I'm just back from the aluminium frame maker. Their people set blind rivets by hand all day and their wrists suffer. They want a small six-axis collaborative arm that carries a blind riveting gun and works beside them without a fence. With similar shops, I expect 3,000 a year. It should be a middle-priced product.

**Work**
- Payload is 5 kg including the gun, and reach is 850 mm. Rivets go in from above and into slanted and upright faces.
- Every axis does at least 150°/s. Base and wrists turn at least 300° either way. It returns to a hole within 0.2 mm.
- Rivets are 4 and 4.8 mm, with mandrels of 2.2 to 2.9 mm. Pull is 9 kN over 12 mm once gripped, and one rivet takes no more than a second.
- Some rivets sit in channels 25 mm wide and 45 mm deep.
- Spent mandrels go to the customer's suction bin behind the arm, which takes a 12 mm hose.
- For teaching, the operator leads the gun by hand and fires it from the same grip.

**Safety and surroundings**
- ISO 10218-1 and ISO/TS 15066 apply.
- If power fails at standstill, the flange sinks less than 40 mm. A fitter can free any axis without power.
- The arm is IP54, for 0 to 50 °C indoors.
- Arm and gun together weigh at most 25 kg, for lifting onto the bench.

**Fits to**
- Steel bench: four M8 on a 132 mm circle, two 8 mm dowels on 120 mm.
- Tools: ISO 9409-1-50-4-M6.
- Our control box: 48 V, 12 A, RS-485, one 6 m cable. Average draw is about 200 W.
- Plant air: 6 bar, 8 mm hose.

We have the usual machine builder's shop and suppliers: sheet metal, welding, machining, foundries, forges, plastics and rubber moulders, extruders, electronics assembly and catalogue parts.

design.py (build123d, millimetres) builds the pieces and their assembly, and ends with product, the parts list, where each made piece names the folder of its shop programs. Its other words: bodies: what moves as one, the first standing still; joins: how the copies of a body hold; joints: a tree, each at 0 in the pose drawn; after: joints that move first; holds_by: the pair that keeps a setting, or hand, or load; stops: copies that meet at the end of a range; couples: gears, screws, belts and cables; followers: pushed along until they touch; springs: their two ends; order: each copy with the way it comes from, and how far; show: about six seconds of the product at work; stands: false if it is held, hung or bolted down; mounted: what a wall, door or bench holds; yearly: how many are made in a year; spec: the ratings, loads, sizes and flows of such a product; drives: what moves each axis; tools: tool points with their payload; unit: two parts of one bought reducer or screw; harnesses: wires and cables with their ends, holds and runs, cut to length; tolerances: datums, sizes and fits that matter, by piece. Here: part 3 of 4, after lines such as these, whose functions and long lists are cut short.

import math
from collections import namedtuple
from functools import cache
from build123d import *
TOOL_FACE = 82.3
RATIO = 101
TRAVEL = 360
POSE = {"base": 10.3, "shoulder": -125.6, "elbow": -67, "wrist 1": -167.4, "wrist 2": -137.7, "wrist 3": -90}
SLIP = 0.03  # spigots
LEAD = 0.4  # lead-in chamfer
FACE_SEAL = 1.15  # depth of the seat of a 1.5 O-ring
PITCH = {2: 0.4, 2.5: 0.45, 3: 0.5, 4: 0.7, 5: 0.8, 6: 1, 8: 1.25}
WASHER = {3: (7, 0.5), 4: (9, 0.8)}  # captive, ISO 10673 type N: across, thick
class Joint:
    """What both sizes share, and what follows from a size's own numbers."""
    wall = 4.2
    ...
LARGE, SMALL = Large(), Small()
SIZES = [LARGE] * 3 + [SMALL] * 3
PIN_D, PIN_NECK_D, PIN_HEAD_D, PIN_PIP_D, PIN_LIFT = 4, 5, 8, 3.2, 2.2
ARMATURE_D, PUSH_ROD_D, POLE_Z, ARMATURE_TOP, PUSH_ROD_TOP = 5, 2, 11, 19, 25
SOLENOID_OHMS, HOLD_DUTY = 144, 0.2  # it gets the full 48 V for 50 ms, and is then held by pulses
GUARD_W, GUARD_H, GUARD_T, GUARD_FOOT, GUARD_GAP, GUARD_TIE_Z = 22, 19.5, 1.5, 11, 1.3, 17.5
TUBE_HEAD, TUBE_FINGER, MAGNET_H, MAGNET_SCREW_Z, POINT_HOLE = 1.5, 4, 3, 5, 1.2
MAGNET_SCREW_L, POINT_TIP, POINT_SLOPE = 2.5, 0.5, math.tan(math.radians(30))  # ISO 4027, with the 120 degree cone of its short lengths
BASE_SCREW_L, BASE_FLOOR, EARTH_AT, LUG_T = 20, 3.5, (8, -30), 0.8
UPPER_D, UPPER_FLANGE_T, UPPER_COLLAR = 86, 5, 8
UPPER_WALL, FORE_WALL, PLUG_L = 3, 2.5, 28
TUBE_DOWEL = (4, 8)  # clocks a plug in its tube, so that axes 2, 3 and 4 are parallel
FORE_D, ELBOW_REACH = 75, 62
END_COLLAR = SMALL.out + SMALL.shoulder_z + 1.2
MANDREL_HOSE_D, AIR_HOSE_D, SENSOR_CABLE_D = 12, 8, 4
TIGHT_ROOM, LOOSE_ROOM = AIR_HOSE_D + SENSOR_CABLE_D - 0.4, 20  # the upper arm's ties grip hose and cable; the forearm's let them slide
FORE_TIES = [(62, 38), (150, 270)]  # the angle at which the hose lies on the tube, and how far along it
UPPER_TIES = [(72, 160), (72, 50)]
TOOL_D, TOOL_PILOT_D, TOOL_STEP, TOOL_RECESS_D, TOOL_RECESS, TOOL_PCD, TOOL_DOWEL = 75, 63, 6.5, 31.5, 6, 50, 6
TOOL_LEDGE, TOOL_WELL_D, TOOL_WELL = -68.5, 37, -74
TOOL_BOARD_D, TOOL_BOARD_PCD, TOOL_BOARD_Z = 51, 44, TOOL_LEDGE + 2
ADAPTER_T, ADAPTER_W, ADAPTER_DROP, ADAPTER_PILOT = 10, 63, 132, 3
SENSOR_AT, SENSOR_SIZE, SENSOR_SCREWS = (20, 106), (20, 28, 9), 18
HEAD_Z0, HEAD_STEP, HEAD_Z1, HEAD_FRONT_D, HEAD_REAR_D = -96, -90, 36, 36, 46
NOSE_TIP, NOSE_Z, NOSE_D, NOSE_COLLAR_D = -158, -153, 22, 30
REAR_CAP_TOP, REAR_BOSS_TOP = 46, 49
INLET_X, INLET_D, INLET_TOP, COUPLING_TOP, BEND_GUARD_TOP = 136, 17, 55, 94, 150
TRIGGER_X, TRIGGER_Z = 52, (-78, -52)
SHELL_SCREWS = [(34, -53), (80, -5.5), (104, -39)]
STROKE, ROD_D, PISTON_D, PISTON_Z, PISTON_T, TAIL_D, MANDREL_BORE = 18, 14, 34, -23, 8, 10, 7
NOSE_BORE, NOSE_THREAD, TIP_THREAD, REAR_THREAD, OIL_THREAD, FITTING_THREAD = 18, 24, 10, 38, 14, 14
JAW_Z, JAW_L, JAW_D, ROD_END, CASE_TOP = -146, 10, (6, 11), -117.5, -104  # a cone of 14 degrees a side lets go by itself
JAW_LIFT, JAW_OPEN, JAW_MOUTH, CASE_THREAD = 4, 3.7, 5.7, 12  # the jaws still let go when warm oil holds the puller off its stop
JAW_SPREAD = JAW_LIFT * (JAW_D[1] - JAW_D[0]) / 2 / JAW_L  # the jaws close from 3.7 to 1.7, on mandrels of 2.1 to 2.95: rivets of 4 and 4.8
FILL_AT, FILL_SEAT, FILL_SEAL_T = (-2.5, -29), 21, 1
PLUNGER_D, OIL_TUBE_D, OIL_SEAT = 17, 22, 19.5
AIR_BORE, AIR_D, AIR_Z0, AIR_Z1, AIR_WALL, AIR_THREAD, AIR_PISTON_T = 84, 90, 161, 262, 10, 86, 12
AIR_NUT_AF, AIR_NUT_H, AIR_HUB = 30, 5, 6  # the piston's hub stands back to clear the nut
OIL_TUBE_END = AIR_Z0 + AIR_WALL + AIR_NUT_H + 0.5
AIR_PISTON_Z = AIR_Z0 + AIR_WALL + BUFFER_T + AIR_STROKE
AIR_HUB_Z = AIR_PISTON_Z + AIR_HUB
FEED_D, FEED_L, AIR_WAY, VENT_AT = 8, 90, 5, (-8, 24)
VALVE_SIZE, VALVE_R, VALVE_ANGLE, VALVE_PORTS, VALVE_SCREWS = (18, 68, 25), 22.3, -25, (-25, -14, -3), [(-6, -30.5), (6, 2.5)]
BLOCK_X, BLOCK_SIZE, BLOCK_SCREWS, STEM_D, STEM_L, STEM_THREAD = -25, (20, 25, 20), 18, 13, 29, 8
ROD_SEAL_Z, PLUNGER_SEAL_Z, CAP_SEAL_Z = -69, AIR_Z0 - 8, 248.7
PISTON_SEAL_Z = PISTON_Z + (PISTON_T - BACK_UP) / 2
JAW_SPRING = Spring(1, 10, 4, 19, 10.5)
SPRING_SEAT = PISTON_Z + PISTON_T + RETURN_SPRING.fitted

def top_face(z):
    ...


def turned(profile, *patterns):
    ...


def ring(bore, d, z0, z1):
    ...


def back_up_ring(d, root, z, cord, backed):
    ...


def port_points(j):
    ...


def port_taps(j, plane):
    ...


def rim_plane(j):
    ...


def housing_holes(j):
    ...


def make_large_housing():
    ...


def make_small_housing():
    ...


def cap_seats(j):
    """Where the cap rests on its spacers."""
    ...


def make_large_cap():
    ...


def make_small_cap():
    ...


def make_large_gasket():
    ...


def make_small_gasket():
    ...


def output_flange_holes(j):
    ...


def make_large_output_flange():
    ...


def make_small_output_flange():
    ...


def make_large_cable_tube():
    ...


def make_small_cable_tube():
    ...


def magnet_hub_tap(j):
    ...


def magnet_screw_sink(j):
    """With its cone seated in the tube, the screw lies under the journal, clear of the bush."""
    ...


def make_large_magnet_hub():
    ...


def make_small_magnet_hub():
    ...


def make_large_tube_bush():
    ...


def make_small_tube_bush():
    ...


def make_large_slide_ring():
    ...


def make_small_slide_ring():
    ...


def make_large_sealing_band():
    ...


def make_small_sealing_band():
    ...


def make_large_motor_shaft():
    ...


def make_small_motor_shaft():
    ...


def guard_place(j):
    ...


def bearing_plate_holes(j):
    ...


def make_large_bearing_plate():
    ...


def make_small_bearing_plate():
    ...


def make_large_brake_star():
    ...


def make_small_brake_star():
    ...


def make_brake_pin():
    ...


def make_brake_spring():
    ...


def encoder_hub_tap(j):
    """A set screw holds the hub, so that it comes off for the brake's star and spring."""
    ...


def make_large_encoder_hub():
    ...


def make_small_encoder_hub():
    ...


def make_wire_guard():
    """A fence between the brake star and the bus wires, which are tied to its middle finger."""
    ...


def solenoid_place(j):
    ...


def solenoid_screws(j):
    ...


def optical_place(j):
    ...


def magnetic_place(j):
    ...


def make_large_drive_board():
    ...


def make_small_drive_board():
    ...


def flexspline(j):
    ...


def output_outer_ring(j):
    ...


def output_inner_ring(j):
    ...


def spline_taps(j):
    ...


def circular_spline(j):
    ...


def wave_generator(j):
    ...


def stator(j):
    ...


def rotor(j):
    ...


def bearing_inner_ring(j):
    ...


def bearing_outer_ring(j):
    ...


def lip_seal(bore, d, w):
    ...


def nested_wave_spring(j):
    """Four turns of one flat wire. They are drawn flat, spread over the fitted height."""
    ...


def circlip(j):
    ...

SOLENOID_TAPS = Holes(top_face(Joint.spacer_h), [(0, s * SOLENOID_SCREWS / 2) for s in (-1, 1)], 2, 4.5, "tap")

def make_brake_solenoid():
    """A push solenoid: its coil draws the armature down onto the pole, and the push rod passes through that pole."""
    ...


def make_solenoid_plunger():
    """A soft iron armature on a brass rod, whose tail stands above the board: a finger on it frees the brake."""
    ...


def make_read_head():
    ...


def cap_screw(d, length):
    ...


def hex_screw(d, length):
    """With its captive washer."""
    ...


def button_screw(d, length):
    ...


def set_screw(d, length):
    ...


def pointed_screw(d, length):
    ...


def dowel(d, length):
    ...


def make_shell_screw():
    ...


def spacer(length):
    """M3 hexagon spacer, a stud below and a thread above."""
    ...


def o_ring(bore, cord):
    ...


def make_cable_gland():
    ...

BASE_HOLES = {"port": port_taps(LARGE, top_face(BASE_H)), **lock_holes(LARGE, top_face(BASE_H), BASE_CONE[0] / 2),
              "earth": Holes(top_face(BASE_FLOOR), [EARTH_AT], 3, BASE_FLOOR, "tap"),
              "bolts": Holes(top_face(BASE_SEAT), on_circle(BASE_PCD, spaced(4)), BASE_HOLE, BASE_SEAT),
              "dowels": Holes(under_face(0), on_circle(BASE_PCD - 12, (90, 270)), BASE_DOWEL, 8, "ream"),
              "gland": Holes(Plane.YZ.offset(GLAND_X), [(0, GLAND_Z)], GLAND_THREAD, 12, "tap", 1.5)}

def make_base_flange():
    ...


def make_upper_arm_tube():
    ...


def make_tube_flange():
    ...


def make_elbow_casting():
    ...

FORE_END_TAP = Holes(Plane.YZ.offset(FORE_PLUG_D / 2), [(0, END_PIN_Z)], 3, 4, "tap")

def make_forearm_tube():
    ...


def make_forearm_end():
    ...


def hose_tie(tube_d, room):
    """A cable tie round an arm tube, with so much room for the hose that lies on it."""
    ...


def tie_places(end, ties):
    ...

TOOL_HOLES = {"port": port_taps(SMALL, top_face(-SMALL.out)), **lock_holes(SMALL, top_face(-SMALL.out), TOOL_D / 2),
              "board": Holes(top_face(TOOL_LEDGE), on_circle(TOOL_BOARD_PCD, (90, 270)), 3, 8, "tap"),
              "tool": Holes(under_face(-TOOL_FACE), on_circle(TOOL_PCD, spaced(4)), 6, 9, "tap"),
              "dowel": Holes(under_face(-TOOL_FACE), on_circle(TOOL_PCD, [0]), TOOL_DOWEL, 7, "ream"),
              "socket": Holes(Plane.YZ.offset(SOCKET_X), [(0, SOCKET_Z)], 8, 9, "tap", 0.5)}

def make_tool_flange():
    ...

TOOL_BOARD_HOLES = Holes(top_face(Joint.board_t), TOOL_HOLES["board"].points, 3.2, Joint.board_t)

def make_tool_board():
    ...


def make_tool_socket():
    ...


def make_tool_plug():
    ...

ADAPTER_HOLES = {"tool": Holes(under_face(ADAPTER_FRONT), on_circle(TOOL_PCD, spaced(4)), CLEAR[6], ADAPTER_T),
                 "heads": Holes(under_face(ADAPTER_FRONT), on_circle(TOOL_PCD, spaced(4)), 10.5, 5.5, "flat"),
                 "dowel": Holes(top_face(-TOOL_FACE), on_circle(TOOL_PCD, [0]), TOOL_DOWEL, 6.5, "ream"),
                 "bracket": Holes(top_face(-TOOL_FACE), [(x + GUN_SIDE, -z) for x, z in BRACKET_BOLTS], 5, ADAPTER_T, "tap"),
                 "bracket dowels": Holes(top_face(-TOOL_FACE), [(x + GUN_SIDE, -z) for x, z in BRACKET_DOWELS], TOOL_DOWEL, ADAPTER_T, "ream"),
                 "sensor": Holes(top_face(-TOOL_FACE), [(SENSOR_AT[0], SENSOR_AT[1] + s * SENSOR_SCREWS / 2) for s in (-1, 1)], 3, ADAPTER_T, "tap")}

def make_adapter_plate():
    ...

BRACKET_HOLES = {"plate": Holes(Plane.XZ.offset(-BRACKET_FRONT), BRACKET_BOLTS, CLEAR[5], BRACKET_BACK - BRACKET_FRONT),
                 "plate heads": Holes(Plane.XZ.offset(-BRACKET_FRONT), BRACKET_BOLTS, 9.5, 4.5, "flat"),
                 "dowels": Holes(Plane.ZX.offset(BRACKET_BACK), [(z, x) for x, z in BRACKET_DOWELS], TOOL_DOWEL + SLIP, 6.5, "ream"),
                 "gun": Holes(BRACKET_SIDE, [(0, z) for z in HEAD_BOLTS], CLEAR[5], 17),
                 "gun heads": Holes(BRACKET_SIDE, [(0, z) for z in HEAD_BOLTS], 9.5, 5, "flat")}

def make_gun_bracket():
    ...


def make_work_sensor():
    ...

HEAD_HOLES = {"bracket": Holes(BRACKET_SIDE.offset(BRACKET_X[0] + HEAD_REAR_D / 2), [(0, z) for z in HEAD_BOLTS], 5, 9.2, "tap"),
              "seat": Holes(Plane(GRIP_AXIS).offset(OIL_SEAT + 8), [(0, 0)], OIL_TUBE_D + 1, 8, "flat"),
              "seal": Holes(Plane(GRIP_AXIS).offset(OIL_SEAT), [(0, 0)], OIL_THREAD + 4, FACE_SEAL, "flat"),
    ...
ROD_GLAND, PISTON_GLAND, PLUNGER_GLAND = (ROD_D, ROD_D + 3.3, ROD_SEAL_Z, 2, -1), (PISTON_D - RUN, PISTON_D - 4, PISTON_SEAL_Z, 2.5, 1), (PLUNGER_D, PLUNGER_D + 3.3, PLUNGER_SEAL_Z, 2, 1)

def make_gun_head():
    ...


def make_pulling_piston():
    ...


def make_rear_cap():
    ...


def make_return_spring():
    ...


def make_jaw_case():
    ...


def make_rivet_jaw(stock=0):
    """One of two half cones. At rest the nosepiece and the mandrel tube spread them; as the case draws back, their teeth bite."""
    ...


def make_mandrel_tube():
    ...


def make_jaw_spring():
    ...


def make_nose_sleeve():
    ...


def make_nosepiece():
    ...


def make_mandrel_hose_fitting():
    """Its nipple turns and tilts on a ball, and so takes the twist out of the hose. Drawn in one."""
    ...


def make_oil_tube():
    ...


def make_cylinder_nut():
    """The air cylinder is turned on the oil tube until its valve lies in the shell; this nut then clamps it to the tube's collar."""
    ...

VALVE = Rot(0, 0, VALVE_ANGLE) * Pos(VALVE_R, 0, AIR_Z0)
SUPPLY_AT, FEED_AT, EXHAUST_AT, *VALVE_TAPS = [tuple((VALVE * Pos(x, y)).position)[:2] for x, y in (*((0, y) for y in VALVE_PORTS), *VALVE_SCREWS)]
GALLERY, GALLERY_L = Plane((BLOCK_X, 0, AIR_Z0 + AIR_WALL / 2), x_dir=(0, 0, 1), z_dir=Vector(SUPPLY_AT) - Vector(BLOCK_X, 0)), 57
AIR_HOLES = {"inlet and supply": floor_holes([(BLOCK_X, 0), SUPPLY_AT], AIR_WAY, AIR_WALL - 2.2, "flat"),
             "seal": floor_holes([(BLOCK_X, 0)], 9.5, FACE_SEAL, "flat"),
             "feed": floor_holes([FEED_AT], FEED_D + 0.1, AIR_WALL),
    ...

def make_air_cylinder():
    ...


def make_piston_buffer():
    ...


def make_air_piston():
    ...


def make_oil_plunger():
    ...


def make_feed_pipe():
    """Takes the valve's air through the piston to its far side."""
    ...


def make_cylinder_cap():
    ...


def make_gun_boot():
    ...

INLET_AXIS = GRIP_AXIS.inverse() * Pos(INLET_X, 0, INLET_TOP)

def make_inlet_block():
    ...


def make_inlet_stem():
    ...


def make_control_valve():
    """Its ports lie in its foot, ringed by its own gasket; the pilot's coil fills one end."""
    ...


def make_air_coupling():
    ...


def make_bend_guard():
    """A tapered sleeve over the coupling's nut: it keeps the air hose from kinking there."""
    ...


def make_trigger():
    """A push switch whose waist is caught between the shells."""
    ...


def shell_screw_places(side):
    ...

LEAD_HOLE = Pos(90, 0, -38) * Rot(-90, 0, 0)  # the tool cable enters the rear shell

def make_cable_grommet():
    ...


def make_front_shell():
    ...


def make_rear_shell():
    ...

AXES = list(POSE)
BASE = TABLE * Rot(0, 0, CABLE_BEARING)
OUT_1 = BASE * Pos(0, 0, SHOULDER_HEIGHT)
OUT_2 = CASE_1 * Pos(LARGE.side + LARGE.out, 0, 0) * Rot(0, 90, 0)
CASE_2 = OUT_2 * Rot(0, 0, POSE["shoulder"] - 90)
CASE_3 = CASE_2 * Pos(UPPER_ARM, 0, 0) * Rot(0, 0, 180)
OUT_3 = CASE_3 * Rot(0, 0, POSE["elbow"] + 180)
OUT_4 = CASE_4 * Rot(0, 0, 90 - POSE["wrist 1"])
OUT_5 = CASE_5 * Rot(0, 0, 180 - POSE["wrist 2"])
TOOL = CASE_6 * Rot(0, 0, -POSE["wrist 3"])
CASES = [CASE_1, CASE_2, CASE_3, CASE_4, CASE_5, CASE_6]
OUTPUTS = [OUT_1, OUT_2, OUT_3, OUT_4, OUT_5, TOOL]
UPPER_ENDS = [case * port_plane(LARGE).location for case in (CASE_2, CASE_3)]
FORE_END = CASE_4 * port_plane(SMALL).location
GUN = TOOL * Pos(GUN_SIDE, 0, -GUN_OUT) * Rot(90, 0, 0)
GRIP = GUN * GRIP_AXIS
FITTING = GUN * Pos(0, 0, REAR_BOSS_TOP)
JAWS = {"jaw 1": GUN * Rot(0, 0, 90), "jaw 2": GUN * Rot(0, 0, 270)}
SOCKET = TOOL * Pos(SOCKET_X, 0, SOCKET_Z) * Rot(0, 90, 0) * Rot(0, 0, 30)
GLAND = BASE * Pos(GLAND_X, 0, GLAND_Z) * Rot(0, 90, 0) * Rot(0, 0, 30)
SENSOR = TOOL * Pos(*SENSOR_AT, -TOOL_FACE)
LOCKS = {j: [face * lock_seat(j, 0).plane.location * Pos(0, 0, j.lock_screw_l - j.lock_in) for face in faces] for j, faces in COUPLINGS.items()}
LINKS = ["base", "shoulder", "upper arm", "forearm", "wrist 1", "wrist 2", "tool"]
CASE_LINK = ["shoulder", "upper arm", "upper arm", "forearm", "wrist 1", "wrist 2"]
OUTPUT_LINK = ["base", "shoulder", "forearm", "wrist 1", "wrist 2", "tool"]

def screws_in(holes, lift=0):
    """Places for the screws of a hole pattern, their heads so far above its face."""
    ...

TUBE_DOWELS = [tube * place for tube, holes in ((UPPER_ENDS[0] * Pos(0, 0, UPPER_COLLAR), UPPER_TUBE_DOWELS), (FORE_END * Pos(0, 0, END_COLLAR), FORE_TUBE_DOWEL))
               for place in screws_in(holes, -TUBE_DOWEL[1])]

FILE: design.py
@cache
def joint_layout(j):
    """Every piece of a joint: what carries it, and its places."""
    here, n = [Pos()], j.name
    posts = [Rot(0, 0, a) * Pos(j.post_r, 0) * Rot(0, 0, 30) for a in j.posts]
    bearings = [Pos(0, 0, j.front_z), Pos(0, 0, j.rear_z)]
    return {
        f"{n} housing": ("case", here),
        f"{n} cap": ("case", here),
        f"{n} gasket": ("case", [rim_plane(j).location]),
        f"{n} slide ring": ("case", here),
        f"{n} sealing band": ("case", here),
        f"{n} stator": ("case", here),
        f"{n} shaft seal": ("case", [Pos(0, 0, j.gear_z1 + j.seal_w) * Rot(180, 0, 0)]),
        f"{n} bearing outer ring": ("case", bearings),
        f"{n} bearing shim": ("case", [Pos(0, 0, j.shim_z)]),
        f"{n} preload washer": ("case", [Pos(0, 0, j.shim_z + j.shim_t)]),
        f"{n} bearing plate": ("case", here),
        f"{n} plate screw": ("case", screws_in(bearing_plate_holes(j)[0])),
        f"{n} flexspline": ("case", here),
        f"{n} output bearing outer ring": ("case", here),
        f"{n} gear screw": ("case", screws_in(housing_holes(j)["gear"], j.gear_z1 - j.ring_z)),
        f"{n} drive board": ("case", [Pos(0, 0, j.board_z)]),
        f"{n} tube bush": ("case", [Pos(0, 0, j.board_z)]),
        f"{n} output bearing inner ring": ("output", here),
        f"{n} circular spline": ("output", here),
        f"{n} output flange": ("output", here),
        f"{n} flange screw": ("output", screws_in(output_flange_holes(j)["screws"])),
        f"{n} port screw": ("output", screws_in(port_taps(j, top_face(j.flange_top)))),
        f"{n} cable tube": ("output", here),
        f"{n} magnet hub": ("output", here),
        f"{n} encoder magnet ring": ("output", [Pos(0, 0, j.magnet_z)]),
        "Magnet hub screw": ("output", screws_in(magnet_hub_tap(j), -magnet_screw_sink(j))),
        f"{n} motor shaft": ("rotor", here),
        f"{n} rotor": ("rotor", here),
        f"{n} bearing inner ring": ("rotor", bearings),
        f"{n} wave generator": ("rotor", here),
        f"{n} tube seal": ("rotor", [Pos(0, 0, j.cam_z + 3) * Rot(180, 0, 0)]),
        f"{n} brake star": ("star", [Pos(0, 0, j.star_z) * Rot(0, 0, j.pin_angle + 45)]),
        f"{n} brake wave spring": ("rotor", [Pos(0, 0, j.clip_z)]),
        f"{n} circlip": ("rotor", [Pos(0, 0, j.clip_z)]),
        f"{n} encoder hub": ("rotor", here),
        f"{n} encoder disc": ("rotor", [Pos(0, 0, j.disc_z)]),
        "Encoder hub screw": ("rotor", screws_in(encoder_hub_tap(j), -1 - SLIP / 2)),
        "Wire guard": ("case", [guard_place(j)]),
        "Guard screw": ("case", screws_in(bearing_plate_holes(j)[3], GUARD_T)),
        "Solenoid plunger": ("plunger", [solenoid_place(j)]),
        "Brake pin": ("brake", [solenoid_place(j)]),
        "Brake pin bush": ("case", [solenoid_place(j)] if j.pin_seat > PIN_D else []),
        "Brake spring": ("case", [solenoid_place(j)]),
        "Brake solenoid": ("case", [solenoid_place(j)]),
        "Solenoid screw": ("case", [Pos(x, y, j.board_top) for x, y in solenoid_screws(j)]),
        "Motor encoder head": ("case", [optical_place(j)]),
        "Output encoder head": ("case", [magnetic_place(j)]),
        "Board spacer": ("case", [Pos(0, 0, j.plate_top) * p for p in posts]),
        "Cap spacer": ("case", [Pos(0, 0, j.board_top) * p for p, h in zip(posts, j.posts.values()) if h == 13]),
        "Short cap spacer": ("case", [Pos(0, 0, j.board_top) * p for p, h in zip(posts, j.posts.values()) if h == 8]),
        "Cap screw": ("case", [seat * Pos(0, 0, j.cap_wall) for seat in cap_seats(j)])}


def in_joints(piece, shape):
    """A piece's copies in all the joints that have it."""
    layouts = [joint_layout(j).get(piece, ("case", [])) for j in SIZES]
    return [(OUTPUTS if carrier == "output" else CASES)[k] * place * shape for k, (carrier, places) in enumerate(layouts) for place in places]


def copies(piece, count, first=1):
    return [f"{piece}-{i}" for i in range(first, first + count)]


def of_joint(k, piece):
    """The names of a piece's copies in joint k; the size may be left off its name."""
    piece = piece if piece[0].isupper() else f"{SIZES[k].name} {piece}"
    counts = [len(joint_layout(j).get(piece, ("case", []))[1]) for j in SIZES]
    return copies(piece, counts[k], sum(counts[:k]) + 1)


def one(k, piece):
    return of_joint(k, piece)[0]


def carried(k, carrier):
    return [c for piece, (by, _) in joint_layout(SIZES[k]).items() if by == carrier for c in of_joint(k, piece)]


def at(frame, x=0, y=0, z=0):
    return [round(v, 4) for v in (frame * Pos(x, y, z)).position]


def way(frame, x=0, y=0, z=0):
    return [round(v, 7) for v in ((frame * Pos(x, y, z)).position - frame.position).normalized()]


if __name__ == "__main__":
    small_slide_ring, small_band = make_small_slide_ring(), make_small_sealing_band()
    tube_flange, shell_screw, board_washer = make_tube_flange(), make_shell_screw(), ring(3.2, 6, 0, TOOL_BOARD_Z - TOOL_LEDGE)
    assembly = Compound(children=[
        BASE * make_base_flange(),  # Base flange-1
        GLAND * make_cable_gland(),  # Cable gland-1
        *[BASE * place * cap_screw(8, BASE_SCREW_L) for place in screws_in(BASE_HOLES["bolts"])],  # Base screw
        BASE * screws_in(BASE_HOLES["earth"], LUG_T)[0] * button_screw(3, 4),  # Earth screw-1
        *in_joints("Large housing", make_large_housing()),  # Large housing
        *in_joints("Large cap", make_large_cap()),  # Large cap
        *in_joints("Large gasket", make_large_gasket()),  # Large gasket
        *in_joints("Large slide ring", make_large_slide_ring()),  # Large slide ring
        *in_joints("Large sealing band", make_large_sealing_band()),  # Large sealing band
        *in_joints("Large stator", stator(LARGE)),  # Large stator
        *in_joints("Large rotor", rotor(LARGE)),  # Large rotor
        *in_joints("Large motor shaft", make_large_motor_shaft()),  # Large motor shaft
        *in_joints("Large shaft seal", lip_seal(LARGE.track_d, LARGE.seal_d, LARGE.seal_w)),  # Large shaft seal
        *in_joints("Large bearing outer ring", bearing_outer_ring(LARGE)),  # Large bearing outer ring
        *in_joints("Large bearing inner ring", bearing_inner_ring(LARGE)),  # Large bearing inner ring
        *in_joints("Large bearing shim", ring(LARGE.shim_bore, LARGE.bearing_d - 0.2, 0, LARGE.shim_t)),  # Large bearing shim
        *in_joints("Large preload washer", ring(LARGE.shim_bore, LARGE.bearing_d - 2, 0, LARGE.washer_h + 0.1)),  # Large preload washer
        *in_joints("Large bearing plate", make_large_bearing_plate()),  # Large bearing plate
        *in_joints("Large plate screw", cap_screw(LARGE.plate_screw, LARGE.plate_screw_l)),  # Large plate screw
        *in_joints("Large flexspline", flexspline(LARGE)),  # Large flexspline
        *in_joints("Large output bearing outer ring", output_outer_ring(LARGE)),  # Large output bearing outer ring
        *in_joints("Large output bearing inner ring", output_inner_ring(LARGE)),  # Large output bearing inner ring
        *in_joints("Large circular spline", circular_spline(LARGE)),  # Large circular spline
        *in_joints("Large wave generator", wave_generator(LARGE)),  # Large wave generator
        *in_joints("Large gear screw", cap_screw(LARGE.screw, LARGE.gear_screw_l)),  # Large gear screw
        *in_joints("Large tube seal", lip_seal(LARGE.tube_d, LARGE.tube_seal_d, 3)),  # Large tube seal
        *in_joints("Large output flange", make_large_output_flange()),  # Large output flange
        *in_joints("Large flange screw", cap_screw(LARGE.screw, LARGE.spline_screw_l)),  # Large flange screw
        *in_joints("Large port screw", hex_screw(LARGE.screw, LARGE.port_screw_l)),  # Large port screw
        *in_joints("Large cable tube", make_large_cable_tube()),  # Large cable tube
        *in_joints("Large brake star", make_large_brake_star()),  # Large brake star
        *in_joints("Large brake wave spring", nested_wave_spring(LARGE)),  # Large brake wave spring
        *in_joints("Large circlip", circlip(LARGE)),  # Large circlip
        *in_joints("Large encoder hub", make_large_encoder_hub()),  # Large encoder hub
        *in_joints("Large encoder disc", ring(LARGE.tail_d + 4, LARGE.disc_d, 0, 1)),  # Large encoder disc
        *in_joints("Large magnet hub", make_large_magnet_hub()),  # Large magnet hub
        *in_joints("Large encoder magnet ring", ring(LARGE.magnet_bore, LARGE.magnet_d, 0, MAGNET_H)),  # Large encoder magnet ring
        *in_joints("Large drive board", make_large_drive_board()),  # Large drive board
        *in_joints("Large tube bush", make_large_tube_bush()),  # Large tube bush
        *[place * set_screw(LARGE.screw, LARGE.lock_screw_l) for place in LOCKS[LARGE]],  # Large lock screw
        *in_joints("Small housing", make_small_housing()),  # Small housing
        *in_joints("Small cap", make_small_cap()),  # Small cap
        *in_joints("Small gasket", make_small_gasket()),  # Small gasket
        *in_joints("Small slide ring", small_slide_ring),  # Small slide ring
        *in_joints("Small sealing band", small_band),  # Small sealing band
        *in_joints("Small stator", stator(SMALL)),  # Small stator
        *in_joints("Small rotor", rotor(SMALL)),  # Small rotor
        *in_joints("Small motor shaft", make_small_motor_shaft()),  # Small motor shaft
        *in_joints("Small shaft seal", lip_seal(SMALL.track_d, SMALL.seal_d, SMALL.seal_w)),  # Small shaft seal
        *in_joints("Small bearing outer ring", bearing_outer_ring(SMALL)),  # Small bearing outer ring
        *in_joints("Small bearing inner ring", bearing_inner_ring(SMALL)),  # Small bearing inner ring
        *in_joints("Small bearing shim", ring(SMALL.shim_bore, SMALL.bearing_d - 0.2, 0, SMALL.shim_t)),  # Small bearing shim
        *in_joints("Small preload washer", ring(SMALL.shim_bore, SMALL.bearing_d - 2, 0, SMALL.washer_h + 0.1)),  # Small preload washer
        *in_joints("Small bearing plate", make_small_bearing_plate()),  # Small bearing plate
        *in_joints("Small plate screw", cap_screw(SMALL.plate_screw, SMALL.plate_screw_l)),  # Small plate screw
        *in_joints("Small flexspline", flexspline(SMALL)),  # Small flexspline
        *in_joints("Small output bearing outer ring", output_outer_ring(SMALL)),  # Small output bearing outer ring
        *in_joints("Small output bearing inner ring", output_inner_ring(SMALL)),  # Small output bearing inner ring
        *in_joints("Small circular spline", circular_spline(SMALL)),  # Small circular spline
        *in_joints("Small wave generator", wave_generator(SMALL)),  # Small wave generator
        *in_joints("Small gear screw", cap_screw(SMALL.screw, SMALL.gear_screw_l)),  # Small gear screw
        *in_joints("Small tube seal", lip_seal(SMALL.tube_d, SMALL.tube_seal_d, 3)),  # Small tube seal
        *in_joints("Small output flange", make_small_output_flange()),  # Small output flange
        *in_joints("Small flange screw", cap_screw(SMALL.screw, SMALL.spline_screw_l)),  # Small flange screw
        *in_joints("Small port screw", hex_screw(SMALL.screw, SMALL.port_screw_l)),  # Small port screw
        *in_joints("Small cable tube", make_small_cable_tube()),  # Small cable tube
        *in_joints("Small brake star", make_small_brake_star()),  # Small brake star
        *in_joints("Small brake wave spring", ring(SMALL.tail_d + 0.4, SMALL.tail_d + 7, -SMALL.wave_h - 0.1, 0)),  # Small brake wave spring
        *in_joints("Small circlip", circlip(SMALL)),  # Small circlip
        *in_joints("Small encoder hub", make_small_encoder_hub()),  # Small encoder hub
        *in_joints("Small encoder disc", ring(SMALL.tail_d + 4, SMALL.disc_d, 0, 1)),  # Small encoder disc
        *in_joints("Small magnet hub", make_small_magnet_hub()),  # Small magnet hub
        *in_joints("Small encoder magnet ring", ring(SMALL.magnet_bore, SMALL.magnet_d, 0, MAGNET_H)),  # Small encoder magnet ring
        *in_joints("Small drive board", make_small_drive_board()),  # Small drive board
        *in_joints("Small tube bush", make_small_tube_bush()),  # Small tube bush
        *[place * set_screw(SMALL.screw, SMALL.lock_screw_l) for place in LOCKS[SMALL]],  # Small lock screw
        *in_joints("Brake pin", make_brake_pin()),  # Brake pin
        *in_joints("Brake pin bush", turned([(PIN_D, 0, LEAD), (LARGE.pin_seat, 0), (LARGE.pin_seat, -8, 0.5), (PIN_D, -8)])),  # Brake pin bush
        *in_joints("Brake spring", make_brake_spring()),  # Brake spring
        *in_joints("Brake solenoid", make_brake_solenoid()),  # Brake solenoid
        *in_joints("Solenoid plunger", make_solenoid_plunger()),  # Solenoid plunger
        *in_joints("Solenoid screw", cap_screw(2, 5)),  # Solenoid screw
        *in_joints("Motor encoder head", make_read_head()),  # Motor encoder head
        *in_joints("Output encoder head", make_read_head()),  # Output encoder head
        *in_joints("Board spacer", spacer(Joint.spacer_h)),  # Board spacer
        *in_joints("Cap spacer", spacer(13)),  # Cap spacer
        *in_joints("Short cap spacer", spacer(8)),  # Short cap spacer
        *in_joints("Cap screw", button_screw(3, 6)),  # Cap screw
        *in_joints("Encoder hub screw", set_screw(2, 5)),  # Encoder hub screw
        *in_joints("Magnet hub screw", pointed_screw(2, MAGNET_SCREW_L)),  # Magnet hub screw
        *in_joints("Wire guard", make_wire_guard()),  # Wire guard
        *in_joints("Guard screw", cap_screw(2, 4)),  # Guard screw

        UPPER_ENDS[0] * Pos(0, 0, UPPER_COLLAR) * make_upper_arm_tube(),  # Upper arm tube-1
        *[end * tube_flange for end in UPPER_ENDS],  # Tube flange
        *[end * Pos(x, y, UPPER_FLANGE_T) * cap_screw(4, 12) for end in UPPER_ENDS for x, y in port_points(LARGE)],  # Tube screw
        OUT_3 * make_elbow_casting(),  # Elbow casting-1
        FORE_END * Pos(0, 0, END_COLLAR) * make_forearm_tube(),  # Forearm tube-1
        FORE_END * make_forearm_end(),  # Forearm end-1
        FORE_END * screws_in(FORE_END_TAP, FORE_WALL)[0] * set_screw(3, 5),  # Forearm set screw-1
        *[place * dowel(*TUBE_DOWEL) for place in TUBE_DOWELS],  # Tube dowel
        *[FORE_END * Pos(x, y, SMALL.flange_t) * hex_screw(SMALL.screw, SMALL.port_screw_l) for x, y in port_points(SMALL)],  # Small port screw
        FORE_END * Pos(0, 0, SMALL.out) * small_slide_ring,  # Small slide ring-4
        FORE_END * Pos(0, 0, SMALL.out) * small_band,  # Small sealing band-4
        *[place * hose_tie(UPPER_D, TIGHT_ROOM) for place in tie_places(UPPER_ENDS[0], UPPER_TIES)],  # Upper arm tie
        *[place * hose_tie(FORE_D, LOOSE_ROOM) for place in tie_places(FORE_END, FORE_TIES)],  # Forearm tie
        TOOL * make_tool_flange(),  # Tool flange-1
        *[TOOL * place * board_washer for place in screws_in(TOOL_HOLES["board"])],  # Tool board spacer
        TOOL * Pos(0, 0, TOOL_BOARD_Z) * make_tool_board(),  # Tool board-1
        *[TOOL * Pos(x, y, TOOL_BOARD_Z + Joint.board_t) * cap_screw(3, 10) for x, y in TOOL_BOARD_HOLES.points],  # Tool board screw
        SOCKET * make_tool_socket(),  # Tool socket-1
        SOCKET * make_tool_plug(),  # Tool plug-1
        TOOL * Pos(TOOL_PCD / 2, 0, -TOOL_FACE - 6) * dowel(TOOL_DOWEL, 12),  # Tool dowel-1
        TOOL * make_adapter_plate(),  # Adapter plate-1
        *[TOOL * place * dowel(TOOL_DOWEL, 12) for place in screws_in(ADAPTER_HOLES["bracket dowels"], -ADAPTER_T - 6)],  # Bracket dowel
        *[TOOL * place * cap_screw(6, 12) for place in screws_in(ADAPTER_HOLES["heads"], -ADAPTER_HOLES["heads"].depth)],  # Adapter screw
        SENSOR * make_work_sensor(),  # Work sensor-1
        *[TOOL * place * cap_screw(3, 16) for place in screws_in(ADAPTER_HOLES["sensor"], SENSOR_SIZE[2])],  # Sensor screw
        GUN * make_gun_bracket(),  # Gun bracket-1
        *[GUN * place * cap_screw(5, 60) for place in screws_in(BRACKET_HOLES["plate heads"], -BRACKET_HOLES["plate heads"].depth)],  # Bracket screw
        *[GUN * place * cap_screw(5, 14) for place in screws_in(BRACKET_HOLES["gun heads"], -BRACKET_HOLES["gun heads"].depth)],  # Gun screw
        GUN * make_gun_head(),  # Gun head-1
        GUN * Pos(0, 0, ROD_SEAL_Z) * o_ring(ROD_D, 2),  # Rod seal-1
        GUN * back_up_ring(*ROD_GLAND),  # Rod back-up ring-1
        GUN * screws_in(HEAD_HOLES["fill"])[0] * ring(5.2, 9.5, 0, FILL_SEAL_T),  # Fill screw washer-1
        GUN * screws_in(HEAD_HOLES["fill"], FILL_SEAL_T)[0] * button_screw(5, 8),  # Oil fill screw-1
        GUN * make_pulling_piston(),  # Pulling piston-1
        GUN * Pos(0, 0, PISTON_SEAL_Z) * o_ring(PISTON_D - 5, 2.5),  # Piston seal-1
        GUN * back_up_ring(*PISTON_GLAND),  # Piston back-up ring-1
        GUN * Pos(0, 0, PISTON_Z + PISTON_T) * make_return_spring(),  # Return spring-1
        GUN * make_rear_cap(),  # Rear cap-1
        FITTING * make_mandrel_hose_fitting(),  # Mandrel hose fitting-1
        GUN * make_jaw_case(),  # Jaw case-1
        *[side * Pos(0, JAW_SPREAD, JAW_LIFT) * make_rivet_jaw() for side in JAWS.values()],  # Rivet jaw
        GUN * make_mandrel_tube(),  # Mandrel tube-1
        GUN * Pos(0, 0, ROD_END - JAW_SPRING.fitted) * make_jaw_spring(),  # Jaw spring-1
        GUN * make_nose_sleeve(),  # Nose sleeve-1
        GUN * make_nosepiece(),  # Nosepiece-1
        GRIP * Pos(0, 0, OIL_SEAT - FACE_SEAL / 2) * o_ring(OIL_THREAD, 1.5),  # Oil port seal-1
        GRIP * make_oil_tube(),  # Oil tube-1
        GRIP * Pos(0, 0, PLUNGER_SEAL_Z) * o_ring(PLUNGER_D, 2),  # Plunger seal-1
        GRIP * back_up_ring(*PLUNGER_GLAND),  # Plunger back-up ring-1
        GRIP * make_air_cylinder(),  # Air cylinder-1
        GRIP * Pos(0, 0, AIR_Z0 + AIR_WALL) * make_cylinder_nut(),  # Cylinder nut-1
        GRIP * GALLERY.offset(GALLERY_L).location * set_screw(6, 6),  # Gallery plug-1
        GRIP * Pos(0, 0, AIR_Z0 + AIR_WALL) * make_piston_buffer(),  # Piston buffer-1
        GRIP * Pos(*FEED_AT, AIR_Z0) * make_feed_pipe(),  # Feed pipe-1
        GRIP * make_air_piston(),  # Air piston-1
        GRIP * Pos(0, 0, AIR_PISTON_Z + AIR_PISTON_T / 2) * o_ring(AIR_BORE - 6, 3),  # Air piston seal-1
        GRIP * Pos(*FEED_AT, AIR_PISTON_Z + AIR_PISTON_T - 3) * lip_seal(FEED_D, FEED_D + 6, 3),  # Feed pipe seal-1
        GRIP * make_oil_plunger(),  # Oil plunger-1
        GRIP * make_cylinder_cap(),  # Cylinder cap-1
        GRIP * Pos(0, 0, CAP_SEAL_Z) * o_ring(AIR_BORE - 4, 2),  # Cylinder cap seal-1
        GRIP * make_gun_boot(),  # Gun boot-1
        GRIP * VALVE * make_control_valve(),  # Control valve-1
        *[GRIP * place * cap_screw(3, 30) for place in screws_in(AIR_HOLES["valve"], VALVE_SIZE[2])],  # Valve screw
        GRIP * Pos(BLOCK_X, 0, AIR_Z0 + FACE_SEAL / 2) * o_ring(6, 1.5),  # Inlet seal-1
        GRIP * make_inlet_block(),  # Inlet block-1
        *[GRIP * place * cap_screw(3, 25) for place in screws_in(AIR_HOLES["block"], BLOCK_SIZE[2])],  # Inlet screw
        GRIP * INLET_AXIS * make_inlet_stem(),  # Inlet stem-1
        GRIP * INLET_AXIS * make_air_coupling(),  # Air coupling-1
        GUN * Pos(INLET_X, 0, 0) * make_bend_guard(),  # Bend guard-1
        GUN * Pos(TRIGGER_X, 0, 0) * make_trigger(),  # Trigger-1
        GUN * make_front_shell(),  # Front shell-1
        GUN * make_rear_shell(),  # Rear shell-1
        GUN * LEAD_HOLE * make_cable_grommet(),  # Cable grommet-1
        *[GUN * place * Pos(0, 0, 4) * shell_screw for place in shell_screw_places(1)],  # Shell screw
    ])


# ======== Product
ALUMINIUM, STRONG_ALUMINIUM, CAST = "aluminium 6061-T6", "aluminium 7075-T6", "aluminium A356"
GREY, CAP_BLUE, GUN_BLUE, BRIGHT, BLACK = "#5c5c5e paint", "#8fc0dc plastic", "#1f2c9c plastic", "aluminium", "black anodised"


def made(material, finish, *names, **more):
    return {name: {"folder": name.lower().replace(" ", "_"), "material": material, "finish": finish, **more} for name in names}


def bought(name, material, finish, grams, **more):
    return {"bought": name, "material": material, "finish": finish, "grams": grams, **more}


def thread(d, pitch, z0, z1, male=False):
    return {"male": male, "d": d, "pitch": pitch, "from": [0, 0, z0], "to": [0, 0, z1]}


def tapped(*patterns):
    return [{"male": False, "d": h.d, "pitch": h.thread_pitch, "from": list(p), "to": list(p - h.plane.z_dir * h.depth)}
            for h in patterns if h.kind == "tap" for p in h.mouths]


def bought_spacer(length):
    return bought(f"hexagon spacer M3x{length}, male-female", "steel", "zinc steel", round(0.15 * length, 1),
                  threads=[thread(3, PITCH[3], 0, -6, True), thread(3, PITCH[3], length, length - 6)])


# Threads cut on the lathe, from their start to their end
TURNED_THREADS = {
    "Gun head": [thread(NOSE_THREAD, 1, HEAD_Z0, HEAD_Z0 + 11), thread(REAR_THREAD, 1, HEAD_Z1, HEAD_Z1 - 11.5)],
    "Rear cap": [thread(REAR_THREAD, 1, HEAD_Z1 - 10, HEAD_Z1 - 1.5, True), thread(FITTING_THREAD, 1, REAR_BOSS_TOP, SPRING_SEAT)],
    "Pulling piston": [thread(CASE_THREAD, 1, ROD_END, CASE_TOP - 1.5, True)],
    "Jaw case": [thread(CASE_THREAD, 1, CASE_TOP, ROD_END - 2)],
    "Nose sleeve": [thread(NOSE_THREAD, 1, HEAD_Z0 + 9, HEAD_Z0 + 1.5, True), thread(TIP_THREAD, 1, NOSE_Z, NOSE_Z + 6)],
    "Nosepiece": [thread(TIP_THREAD, 1, JAW_Z - 1, NOSE_Z + 1.5, True)],
    "Oil tube": [thread(OIL_THREAD, 1, OIL_SEAT - 10, OIL_SEAT - 1.5, True), thread(OIL_TUBE_D, 1, OIL_TUBE_END, AIR_Z0 + AIR_WALL - 1.5, True)],
    "Air cylinder": [thread(AIR_THREAD, 1, AIR_Z1, AIR_Z1 - 9.5)],
    "Inlet stem": [thread(STEM_THREAD, 1, -STEM_L - 6, -STEM_L - 1.5, True), thread(10, 1, 0, -7)],
    "Cylinder cap": [thread(AIR_THREAD, 1, AIR_Z1 - 9, AIR_Z1 - 1.5, True)],
    "Air piston": [thread(10, 1, AIR_HUB_Z, AIR_HUB_Z + AIR_PISTON_T)],
    "Oil plunger": [thread(10, 1, AIR_HUB_Z + AIR_PISTON_T - 0.5, AIR_HUB_Z + 1.5, True)]}


def joint_pieces(j):
    n, size = j.name, int(j is LARGE)
    gear = f"strain wave reducer unit, hat type, size {j.gear_size}, {RATIO}:1, with crossed roller bearing"
    motor = f"frameless servo motor {j.stator_d}x{j.stack}, 48 V, {j.peak_amps} A peak, {(0.08, 0.12)[size]} N m/A"
    return {
        **made(CAST, GREY, f"{n} housing"),
        **made("PP", CAP_BLUE, f"{n} cap"),
        **made("foam", "black rubber", f"{n} gasket"),
        **made("rubber NBR", "black rubber", f"{n} sealing band"),
        **made("acetal (POM)", "white plastic", f"{n} tube bush"),
        **made("PTFE", "grey plastic", f"{n} slide ring", flexible=True),
        **made(STRONG_ALUMINIUM, BRIGHT, f"{n} output flange"),
        **made(ALUMINIUM, BRIGHT, f"{n} bearing plate", f"{n} encoder hub", f"{n} magnet hub"),
        **made("alloy steel 42CrMo4", "steel", f"{n} motor shaft", f"{n} cable tube"),
        **made(("steel C45", "spring steel")[size], "blackened steel", f"{n} brake star"),
        **made("FR4", "green plastic", f"{n} drive board"),
        f"{n} stator": bought(motor, "copper", "copper", (140, 640)[size]),
        f"{n} rotor": bought(motor, "steel", "blackened steel", (35, 200)[size]),
        f"{n} flexspline": bought(gear, "steel", "steel", (45, 120)[size]),
        f"{n} output bearing outer ring": bought(gear, "steel", "steel", (165, 500)[size]),
        f"{n} output bearing inner ring": bought(gear, "steel", "steel", (100, 370)[size]),
        f"{n} circular spline": bought(gear, "ductile iron", "blackened steel", (45, 150)[size], threads=tapped(spline_taps(j))),
        f"{n} wave generator": bought(gear, "steel", "steel", (45, 200)[size]),
        f"{n} bearing outer ring": {"bought": f"BEARING {j.bearing}"},
        f"{n} bearing inner ring": {"bought": f"BEARING {j.bearing}"},
        f"{n} shaft seal": bought(f"lip seal {j.track_d}x{j.seal_d}x{j.seal_w}", "rubber NBR", "black rubber", 2),
        f"{n} tube seal": bought(f"lip seal {j.tube_d}x{j.tube_seal_d}x3", "rubber NBR", "black rubber", 1),
        f"{n} bearing shim": bought(f"shim ring {j.shim_bore}x{j.bearing_d}x{j.shim_t}, picked from 0.1 to 0.4", "spring steel", "steel", (0.3, 0.6)[size]),
        # Wave washers are drawn flat
        f"{n} preload washer": bought(f"wave washer {j.shim_bore}x{j.bearing_d - 2}, {j.preload} N at {j.washer_h} mm", "spring steel", "blackened steel", (0.25, 0.8)[size], flexible=True),
        f"{n} brake wave spring": bought(f"{j.wave_kind} for a {j.tail_d} shaft, {j.wave_force} N at {j.wave_h} mm", "spring steel", "steel", (1, 3)[size], flexible=True),
        f"{n} circlip": bought(f"circlip DIN 471 {j.tail_d}", "spring steel", "blackened steel", 1, flexible=True),
        f"{n} encoder disc": bought(f"reflective optical encoder disc {j.disc_d}", "glass", "chrome", 3),
        f"{n} encoder magnet ring": bought(f"absolute encoder magnet ring, bore {j.magnet_bore}", "steel", "dark grey plastic", 4),
        f"{n} plate screw": {"bought": f"ISO4762 M{j.plate_screw}x{j.plate_screw_l}"},
        f"{n} gear screw": {"bought": f"ISO4762 M{j.screw}x{j.gear_screw_l}"},
        f"{n} flange screw": {"bought": f"ISO4762 M{j.screw}x{j.spline_screw_l}"},
        f"{n} lock screw": {"bought": f"ISO4026 M{j.screw}x{j.lock_screw_l}"},
        f"{n} port screw": bought(f"hexagon screw with captive washer M{j.screw}x{j.port_screw_l}, ISO 10644", "steel", "zinc steel", (0.9, 1.9)[size],
                                  threads=[thread(j.screw, PITCH[j.screw], -0.5, WASHER[j.screw][1] - j.port_screw_l, True)])}


SOLENOID = f"push solenoid 48 V 0.64 W held, {SOLENOID_OHMS} ohm, stroke {PIN_LIFT}, with solder pins"
PIECES = {
    **joint_pieces(LARGE), **joint_pieces(SMALL),
    **made(ALUMINIUM, BRIGHT, "Base flange", "Tube flange", "Forearm end", "Tool flange", "Adapter plate", "Gun bracket", "Air cylinder", "Air piston", "Cylinder cap", "Inlet block"),
    **made("aluminium 6063-T6", BRIGHT, "Upper arm tube", "Forearm tube"),
    **made(CAST, GREY, "Elbow casting"),
    **made(STRONG_ALUMINIUM, BLACK, "Gun head", "Rear cap"),
    **made("alloy steel 42CrMo4", "steel", "Brake pin", "Pulling piston", "Jaw case", "Mandrel tube", "Oil tube", "Oil plunger"),
    **made("alloy steel 42CrMo4", "blackened steel", "Nose sleeve", "Nosepiece", "Rivet jaw"),
    **made("spring steel", "steel", "Brake spring", "Return spring", "Jaw spring"),
    **made("stainless steel 304", "stainless steel", "Feed pipe"),
    **made("free-cutting steel 11SMnPb30", "zinc steel", "Inlet stem"),
    **made("PA6-GF30", GUN_BLUE, "Front shell", "Rear shell"),
    **made("rubber NBR", "black rubber", "Gun boot", "Piston buffer"),
    **made("FR4", "green plastic", "Tool board"),
    **made("PA6-GF30", "black plastic", "Wire guard"),
    "Brake solenoid": bought(SOLENOID, "steel", "zinc steel", 10, threads=tapped(SOLENOID_TAPS)),
    "Brake pin bush": bought(f"hardened bush DIN 179 A {PIN_D}x{LARGE.pin_seat}x8", "steel", "steel", 1.6),
    "Magnet hub screw": bought(f"set screw with cone point M2x{MAGNET_SCREW_L}, ISO 4027", "steel", "blackened steel", 0.05, threads=[thread(2, PITCH[2], 0, -2, True)]),
    "Solenoid plunger": bought(SOLENOID, "steel", "zinc steel", 1.2),
    "Cylinder nut": bought(f"thin hexagon nut M{OIL_TUBE_D}x1", "steel", "zinc steel", 16, threads=[thread(OIL_TUBE_D, 1, 0, AIR_NUT_H)]),
    "Fill screw washer": bought("bonded sealing washer M5", "steel", "blackened steel", 0.3),
    **{f"{name} back-up ring": bought(f"split PTFE back-up ring for O-ring {size}", "PTFE", "white plastic", 0.3, flexible=True)
       for name, size in (("Rod", "14x2"), ("Piston", "29x2.5"), ("Plunger", "17x2"))},
    "Motor encoder head": bought("incremental optical encoder read head 3.3 V", "PBT-GF30", "black plastic", 0.3),
    "Output encoder head": bought("absolute magnetic encoder read head 3.3 V", "PBT-GF30", "black plastic", 0.3),
    "Board spacer": bought_spacer(Joint.spacer_h), "Cap spacer": bought_spacer(13), "Short cap spacer": bought_spacer(8),
    "Upper arm tie": bought("cable tie 4.8x370", "PA6", "white plastic", 2, flexible=True),
    "Forearm tie": bought("cable tie 4.8x300", "PA6", "white plastic", 1.7, flexible=True),
    "Tool board spacer": bought("nylon spacer 3.2x6x2", "PA6", "white plastic", 0.1),
    "Tool socket": bought("M8 8-pin panel socket with leads", "brass", "chrome", 5, threads=[thread(8, 0.5, 0, -7, True), thread(8, 1, 8, 2.5, True)]),
    "Tool plug": bought("M8 8-pin cable plug", "PA6", "black plastic", 6, threads=[thread(8, 1, 2.5, 8)]),
    "Work sensor": bought("diffuse photoelectric sensor 24 V 20 mA", "PBT-GF30", "grey plastic", 10),
    "Mandrel hose fitting": bought(f"ball swivel hose fitting M14x1 for {MANDREL_HOSE_D} hose", "brass", "chrome", 35, threads=[thread(FITTING_THREAD, 1, 0, -8, True)]),
    "Air coupling": bought(f"quick air coupling M10x1 for {AIR_HOSE_D} hose", "brass", "chrome", 40, threads=[thread(10, 1, 0, -6, True)]),
    "Bend guard": bought(f"bend guard for {AIR_HOSE_D} hose", "PA6", "#24489c plastic", 3),
    "Control valve": bought("pilot-operated 3/2 solenoid air valve for a sub-base, 18 wide, normally closed, 700 Nl/min, 24 V 1 W, with gasket and leads", "aluminium", "aluminium", 60),
    "Trigger": bought("sealed push switch 24 V with leads", "PA6", GUN_BLUE, 5),
    "Cable grommet": bought("strain relief grommet for 3.6 cable", "rubber NBR", "black rubber", 0.4),
    "Feed pipe seal": bought(f"lip seal {FEED_D}x{FEED_D + 6}x3", "rubber NBR", "black rubber", 0.3),
    **{name: {"bought": size, **({"finish": "zinc steel"} if name in ("Cap screw", "Tube screw", "Base screw", "Earth screw") else {})} for name, size in {
        "Cable gland": "GLAND M16", "Solenoid screw": "ISO4762 M2x5", "Cap screw": "ISO7380 M3x6", "Base screw": f"ISO4762 M8x{BASE_SCREW_L}", "Earth screw": "ISO7380 M3x4",
        "Encoder hub screw": "ISO4026 M2x5", "Guard screw": "ISO4762 M2x4", "Tube dowel": "ISO2338 4x8", "Bracket dowel": "ISO2338 6x12", "Oil fill screw": "ISO7380 M5x8",
        "Tube screw": "ISO4762 M4x12", "Forearm set screw": "ISO4026 M3x5", "Tool board screw": "ISO4762 M3x10", "Tool dowel": "ISO2338 6x12",
        "Adapter screw": "ISO4762 M6x12", "Sensor screw": "ISO4762 M3x16", "Bracket screw": "ISO4762 M5x60", "Gun screw": "ISO4762 M5x14",
        "Valve screw": "ISO4762 M3x30", "Inlet screw": "ISO4762 M3x25", "Gallery plug": "ISO4026 M6x6",
        "Shell screw": "TAPPING 2.9x13", "Rod seal": "ORING 14x2", "Piston seal": "ORING 29x2.5",
        "Plunger seal": "ORING 17x2", "Air piston seal": "ORING 78x3", "Oil port seal": "ORING 14x1.5", "Cylinder cap seal": "ORING 80x2", "Inlet seal": "ORING 6x1.5"}.items()}}
for piece_name, piece_threads in TURNED_THREADS.items():
    PIECES[piece_name]["threads"] = piece_threads

BODIES = {
    "base": ["Base flange-1", "Cable gland-1", "Earth screw-1", "Large lock screw-1", *copies("Base screw", 4)],
    "shoulder": ["Large lock screw-2"],
    "upper arm": ["Upper arm tube-1", *copies("Tube flange", 2), *copies("Tube screw", 20), *copies("Upper arm tie", 2), *copies("Tube dowel", 2), *copies("Large lock screw", 2, 3)],
    "forearm": ["Elbow casting-1", "Forearm tube-1", "Forearm end-1", "Forearm set screw-1", *copies("Small port screw", 8, 25), "Small slide ring-4", "Small sealing band-4",
                *copies("Forearm tie", 2), "Tube dowel-3", "Large lock screw-5", "Small lock screw-1"],
    "wrist 1": ["Small lock screw-2"], "wrist 2": ["Small lock screw-3"],
    "tool": [*(f"{name}-1" for name in (
        "Tool flange", "Tool board", "Tool socket", "Tool plug", "Tool dowel", "Adapter plate", "Work sensor", "Gun bracket", "Gun head", "Rod seal", "Return spring",
        "Rear cap", "Mandrel hose fitting", "Nose sleeve", "Nosepiece", "Oil tube", "Plunger seal", "Air cylinder", "Feed pipe", "Cylinder cap", "Gun boot",
        "Control valve", "Air coupling", "Bend guard", "Trigger", "Front shell", "Rear shell", "Oil port seal", "Cylinder cap seal", "Inlet seal", "Cable grommet",
        "Rod back-up ring", "Plunger back-up ring", "Fill screw washer", "Oil fill screw", "Cylinder nut", "Inlet block", "Inlet stem", "Gallery plug", "Piston buffer")), "Small lock screw-4",
        *(c for name in ("Tool board spacer", "Tool board screw", "Sensor screw", "Bracket screw", "Bracket dowel", "Gun screw", "Valve screw", "Inlet screw") for c in copies(name, 2)),
        *copies("Adapter screw", 4), *copies("Shell screw", len(SHELL_SCREWS))],
    "puller": ["Pulling piston-1", "Piston seal-1", "Piston back-up ring-1", "Jaw case-1", "Jaw spring-1"],
    "jaw 1": ["Rivet jaw-1"], "jaw 2": ["Rivet jaw-2"], "jaw pusher": ["Mandrel tube-1"],
    "air piston": ["Air piston-1", "Air piston seal-1", "Feed pipe seal-1", "Oil plunger-1"]}
for index, axis_name in enumerate(AXES):
    BODIES[CASE_LINK[index]] += carried(index, "case")
    BODIES[OUTPUT_LINK[index]] += carried(index, "output")
    BODIES[f"{axis_name} rotor"] = carried(index, "rotor")
    BODIES[f"{axis_name} brake star"] = carried(index, "star")
    BODIES[f"{axis_name} brake pin"] = carried(index, "brake")
    BODIES[f"{axis_name} brake plunger"] = carried(index, "plunger")


def housing_tolerances(j):
    """The wave generator sits rigidly on the shaft, so the bores that centre the shaft run true to the gear's seat."""
    seat_z = j.gear_z1 - 8
    return {"datums": [[j.spline_d / 2 + 4, 0, j.gear_z1], [j.gear_d / 2, 0, seat_z]],
            "features": [{"at": [0, 0, seat_z], "d": j.gear_d, "size": "H6"},
                         {"at": [0, 0, j.front_z + 2], "d": j.bearing_d, "size": "H6", "position": 0.015},
                         {"at": [0, 0, j.seat_z - 3], "d": j.stator_d, "size": "H6", "position": 0.02}]}


def joint_joins(k):
    pairs = [("stator", "housing", "glue"), ("shaft seal", "housing", "press"), ("rotor", "motor shaft", "glue"),
             ("wave generator", "motor shaft", "press"), ("tube seal", "wave generator", "press"), ("cable tube", "output flange", "press"),
             ("circlip", "motor shaft", "snap"), ("encoder disc", "encoder hub", "glue"), ("encoder magnet ring", "magnet hub", "glue"),
             ("Motor encoder head", "drive board", "solder"), ("Output encoder head", "drive board", "solder"), ("tube bush", "drive board", "press"),
             ("gasket", "housing", "glue"), ("bearing inner ring", "motor shaft", "press"),
             ("Brake pin bush", "bearing plate", "press"),  # n6 in H7
             ("sealing band", "slide ring", "press")]  # stretched on
    return [[c, one(k, b), how] for a, b, how in pairs for c in of_joint(k, a)]


# What turns first, and in which order, to keep the gun, its hoses and the base cable out of the way of an axis's full turns.
# The ranges are the controller's: at about 160 degrees of the elbow the wrist meets the shoulder.
SWUNG_CLEAR = {"shoulder": {"base": 80},
               "elbow": {"wrist 2": 138, "wrist 1": 77, "wrist 3": -120},
               "wrist 1": {"wrist 2": 183, "wrist 3": -60},
               "wrist 2": {"wrist 2": 48, "wrist 3": -80, "wrist 1": 167},
               "wrist 3": {"wrist 2": 138}}


def joint_motions(k):
    """The axis, its motor, the solenoid that pushes the brake pin clear before it moves, and the star's slip clutch."""
    name, j, case = AXES[k], SIZES[k], CASES[k]
    sense = 1 if j is LARGE else -1
    clear = SWUNG_CLEAR.get(name, {})
    case_moves = CASE_LINK[k] == LINKS[k + 1]
    return [{"name": name, "type": "hinge", "on": LINKS[k], "moves": LINKS[k + 1], "at": at(case), "axis": way(case, z=sense),
             "range": [-TRAVEL - POSE[name], TRAVEL - POSE[name]], "after": {**{f"{axis} brake": PIN_LIFT for axis in (name, *clear)}, **clear}},
            {"name": f"{name} rotor", "type": "hinge", "on": CASE_LINK[k], "moves": f"{name} rotor", "at": at(case), "axis": way(case, z=-sense if case_moves else sense)},
            *({"name": f"{name} {joint}", "type": "slide", "on": CASE_LINK[k], "moves": f"{name} {body}", "at": at(case * solenoid_place(j), z=z),
               "axis": way(case, z=-1), "range": [0, PIN_LIFT]} for joint, body, z in (("brake", "brake plunger", POLE_Z), ("brake pin", "brake pin", 0))),
            {"name": f"{name} brake slip", "type": "hinge", "on": f"{name} rotor", "moves": f"{name} brake star", "at": at(case, z=j.star_z), "axis": way(case, z=1),
             "after": {f"{name} brake": PIN_LIFT}, "holds_by": [one(k, "brake wave spring"), one(k, "brake star")]}]


def put(names, direction, travel, **more):
    return {"put": [names] if isinstance(names, str) else names, "from": direction, "travel": travel, **more}


def joint_steps(k):
    """A joint is built on the bench: motor from the cap's side, gear from the output's, then brake, encoders and board."""
    def step(sense, *pieces):
        return put([c for piece in pieces for c in of_joint(k, piece)], way(CASES[k], z=sense), 130)

    name, up = AXES[k], way(CASES[k], z=1)
    front, rear = zip(of_joint(k, "bearing inner ring"), of_joint(k, "bearing outer ring"))
    return [
        {"group": f"{name} shaft", "steps": [{"put": of_joint(k, "motor shaft")}, step(-1, "rotor"), put(list(front), way(CASES[k], z=-1), 60), put(list(rear), up, 60)]},
        {"group": f"{name} board", "steps": [{"put": of_joint(k, "drive board")}, step(-1, "Motor encoder head", "Output encoder head", "tube bush"),
                                             step(-1, "Brake solenoid", "Solenoid plunger"), step(1, "Solenoid screw")]},
        {"group": f"{name} encoder", "steps": [{"put": of_joint(k, "encoder hub")}, step(1, "encoder disc")]},
        {"group": f"{name} magnet", "steps": [{"put": of_joint(k, "magnet hub")}, step(-1, "encoder magnet ring")]},
        {"group": f"{name} flange", "steps": [{"put": of_joint(k, "output flange")}, step(-1, "cable tube")]},
        {"group": f"{name} joint", "steps": [
            {"put": of_joint(k, "housing")}, step(1, "stator"), put(f"@{name} shaft", up, 130), step(-1, "shaft seal"), step(1, "bearing shim"), step(1, "preload washer"),
            *(step(1, piece) for piece in ("bearing plate", "plate screw", "Brake pin bush") if of_joint(k, piece)),
            step(-1, "flexspline", "output bearing outer ring", "output bearing inner ring", "circular spline", "wave generator"),
            step(-1, "gear screw"), step(-1, "tube seal"), put(f"@{name} flange", way(CASES[k], z=-1), 130), step(-1, "flange screw"),
            *(step(1, piece) for piece in ("Wire guard", "Guard screw", "Brake spring", "Brake pin", "brake star", "brake wave spring", "circlip")),
            put(f"@{name} encoder", up, 60), put(of_joint(k, "Encoder hub screw"), way(CASES[k], x=-1), 60),
            put(f"@{name} magnet", up, 60), put(of_joint(k, "Magnet hub screw"), way(OUTPUTS[k], x=-1), 12), step(1, "Board spacer"),
            put(f"@{name} board", up, 60), step(1, "Cap spacer", "Short cap spacer")]}]


def twisted_on(group, j, frame, sense):
    """Set over the port screws and twisted home; sense is 1 where the group has the keyholes, -1 where it has the screws."""
    # The screws are only started before this, with thread lock, and are tightened through the gap afterwards
    return put(f"@{group}", way(frame, z=sense), 40, turn={"at": at(frame), "axis": way(frame, z=1), "angle": -sense * j.twist})


def locked(j, number):
    return put(f"{j.name} lock screw-{number}", way(LOCKS[j][number - 1], z=1), 30)


def pinned(number):
    """While the glue is wet."""
    return put(f"Tube dowel-{number}", way(TUBE_DOWELS[number - 1], z=1), 15)


def sprung_in(name):
    return {"put": [name], "in_place": "opened"}


def with_port_screws(k, screws):
    steps = joint_steps(k)
    steps[-1]["steps"].append(put(screws, way(CASES[k], x=1), 30))
    return steps


def tube_screw_steps(case, first):
    """Five screws come in from each side, and go home along the tube."""
    return [{"put": copies("Tube screw", 5, first + 5 * i), "path": [[30 * v for v in way(case, x=1)], [90 * v for v in way(case, y=side)]]} for i, side in enumerate((1, -1))]


def closing_steps(k):
    up = way(CASES[k], z=1)
    return [put(of_joint(k, "gasket"), up, 60), put(of_joint(k, "cap"), up, 60), put(of_joint(k, "Cap screw"), up, 30),
            *(sprung_in(one(k, piece)) for piece in ("slide ring", "sealing band"))]


GUN_UP, GUN_DOWN, GRIP_OUT, GRIP_IN = way(GUN, z=1), way(GUN, z=-1), way(GRIP, z=1), way(GRIP, z=-1)
ORDER = [
    {"put": ["Base flange-1"]}, put("Cable gland-1", way(GLAND, z=1), 30), put(["Earth screw-1", *copies("Base screw", 4), *of_joint(0, "port screw")], [0, 0, 1], 40),
    *with_port_screws(0, of_joint(1, "port screw")), twisted_on("base joint", LARGE, OUT_1, 1), locked(LARGE, 1),
    *joint_steps(1), twisted_on("shoulder joint", LARGE, OUT_2, 1), locked(LARGE, 2),
    {"group": "upper tube", "steps": [{"put": ["Upper arm tube-1"]}, *(put(f"Tube flange-{i + 1}", way(end, z=-1), 50) for i, end in enumerate(UPPER_ENDS)), pinned(1), pinned(2)]},
    put("@upper tube", way(CASE_2, x=1), 30), *tube_screw_steps(CASE_2, 1), locked(LARGE, 3),
    *joint_steps(2), put("@elbow joint", way(CASE_2, x=1), 30), *tube_screw_steps(CASE_3, 11), locked(LARGE, 4),
    {"group": "forearm tube", "steps": [
        {"put": ["Forearm end-1"]}, put("Forearm tube-1", way(FORE_END, z=1), 50),
        put("Forearm set screw-1", way(FORE_END * FORE_END_TAP.plane.location, z=1), 20),
        put("Elbow casting-1", way(FORE_END, z=1), 50), pinned(3), put(of_joint(2, "port screw"), way(OUT_3, z=1), 30)]},
    twisted_on("forearm tube", LARGE, OUT_3, -1), locked(LARGE, 5),
    *with_port_screws(3, copies("Small port screw", 8, 25)), twisted_on("wrist 1 joint", SMALL, FORE_END, -1), locked(SMALL, 1),
    *with_port_screws(4, of_joint(3, "port screw")), twisted_on("wrist 2 joint", SMALL, OUT_4, -1), locked(SMALL, 2),
    *with_port_screws(5, of_joint(4, "port screw")), twisted_on("wrist 3 joint", SMALL, OUT_5, -1), locked(SMALL, 3),
    {"group": "tool flange", "steps": [
        {"put": ["Tool flange-1"]}, *(put(names, way(TOOL, z=1), 40) for names in (copies("Tool board spacer", 2), "Tool board-1", copies("Tool board screw", 2))),
        put("Tool socket-1", way(SOCKET, z=1), 20), put(of_joint(5, "port screw"), way(TOOL, z=1), 30)]},
    twisted_on("tool flange", SMALL, TOOL, -1), locked(SMALL, 4),
    *(step for k in range(6) for step in closing_steps(k)), sprung_in("Small slide ring-4"), sprung_in("Small sealing band-4"),
    *(put(names, way(TOOL, z=-1), 30) for names in ("Tool dowel-1", "Adapter plate-1", copies("Adapter screw", 4), copies("Bracket dowel", 2))),
    put("Work sensor-1", way(TOOL, z=1), 30), put(copies("Sensor screw", 2), way(TOOL, z=1), 30),
    {"group": "pulling piston", "steps": [{"put": ["Pulling piston-1"]}, put("Piston seal-1", GUN_UP, 70), sprung_in("Piston back-up ring-1")]},
    {"group": "air piston", "steps": [{"put": ["Air piston-1"]}, put("Air piston seal-1", GRIP_OUT, 20), put("Feed pipe seal-1", GRIP_OUT, 20), put("Oil plunger-1", GRIP_IN, 30)]},
    {"group": "air cylinder", "steps": [  # the plug, the stem and the coupling take thread sealant
        {"put": ["Air cylinder-1"]}, put("Gallery plug-1", way(GRIP * GALLERY.location, z=1), 20), put("Piston buffer-1", GRIP_OUT, 110), put("Feed pipe-1", GRIP_OUT, 110),
        *(put(names, GRIP_IN, 40) for names in ("Control valve-1", copies("Valve screw", 2), "Inlet seal-1", "Inlet block-1", copies("Inlet screw", 2))),
        put("Inlet stem-1", GUN_UP, 30)]},
    {"group": "cylinder cap", "steps": [{"put": ["Cylinder cap-1"]}, put("Cylinder cap seal-1", GRIP_IN, 20)]},
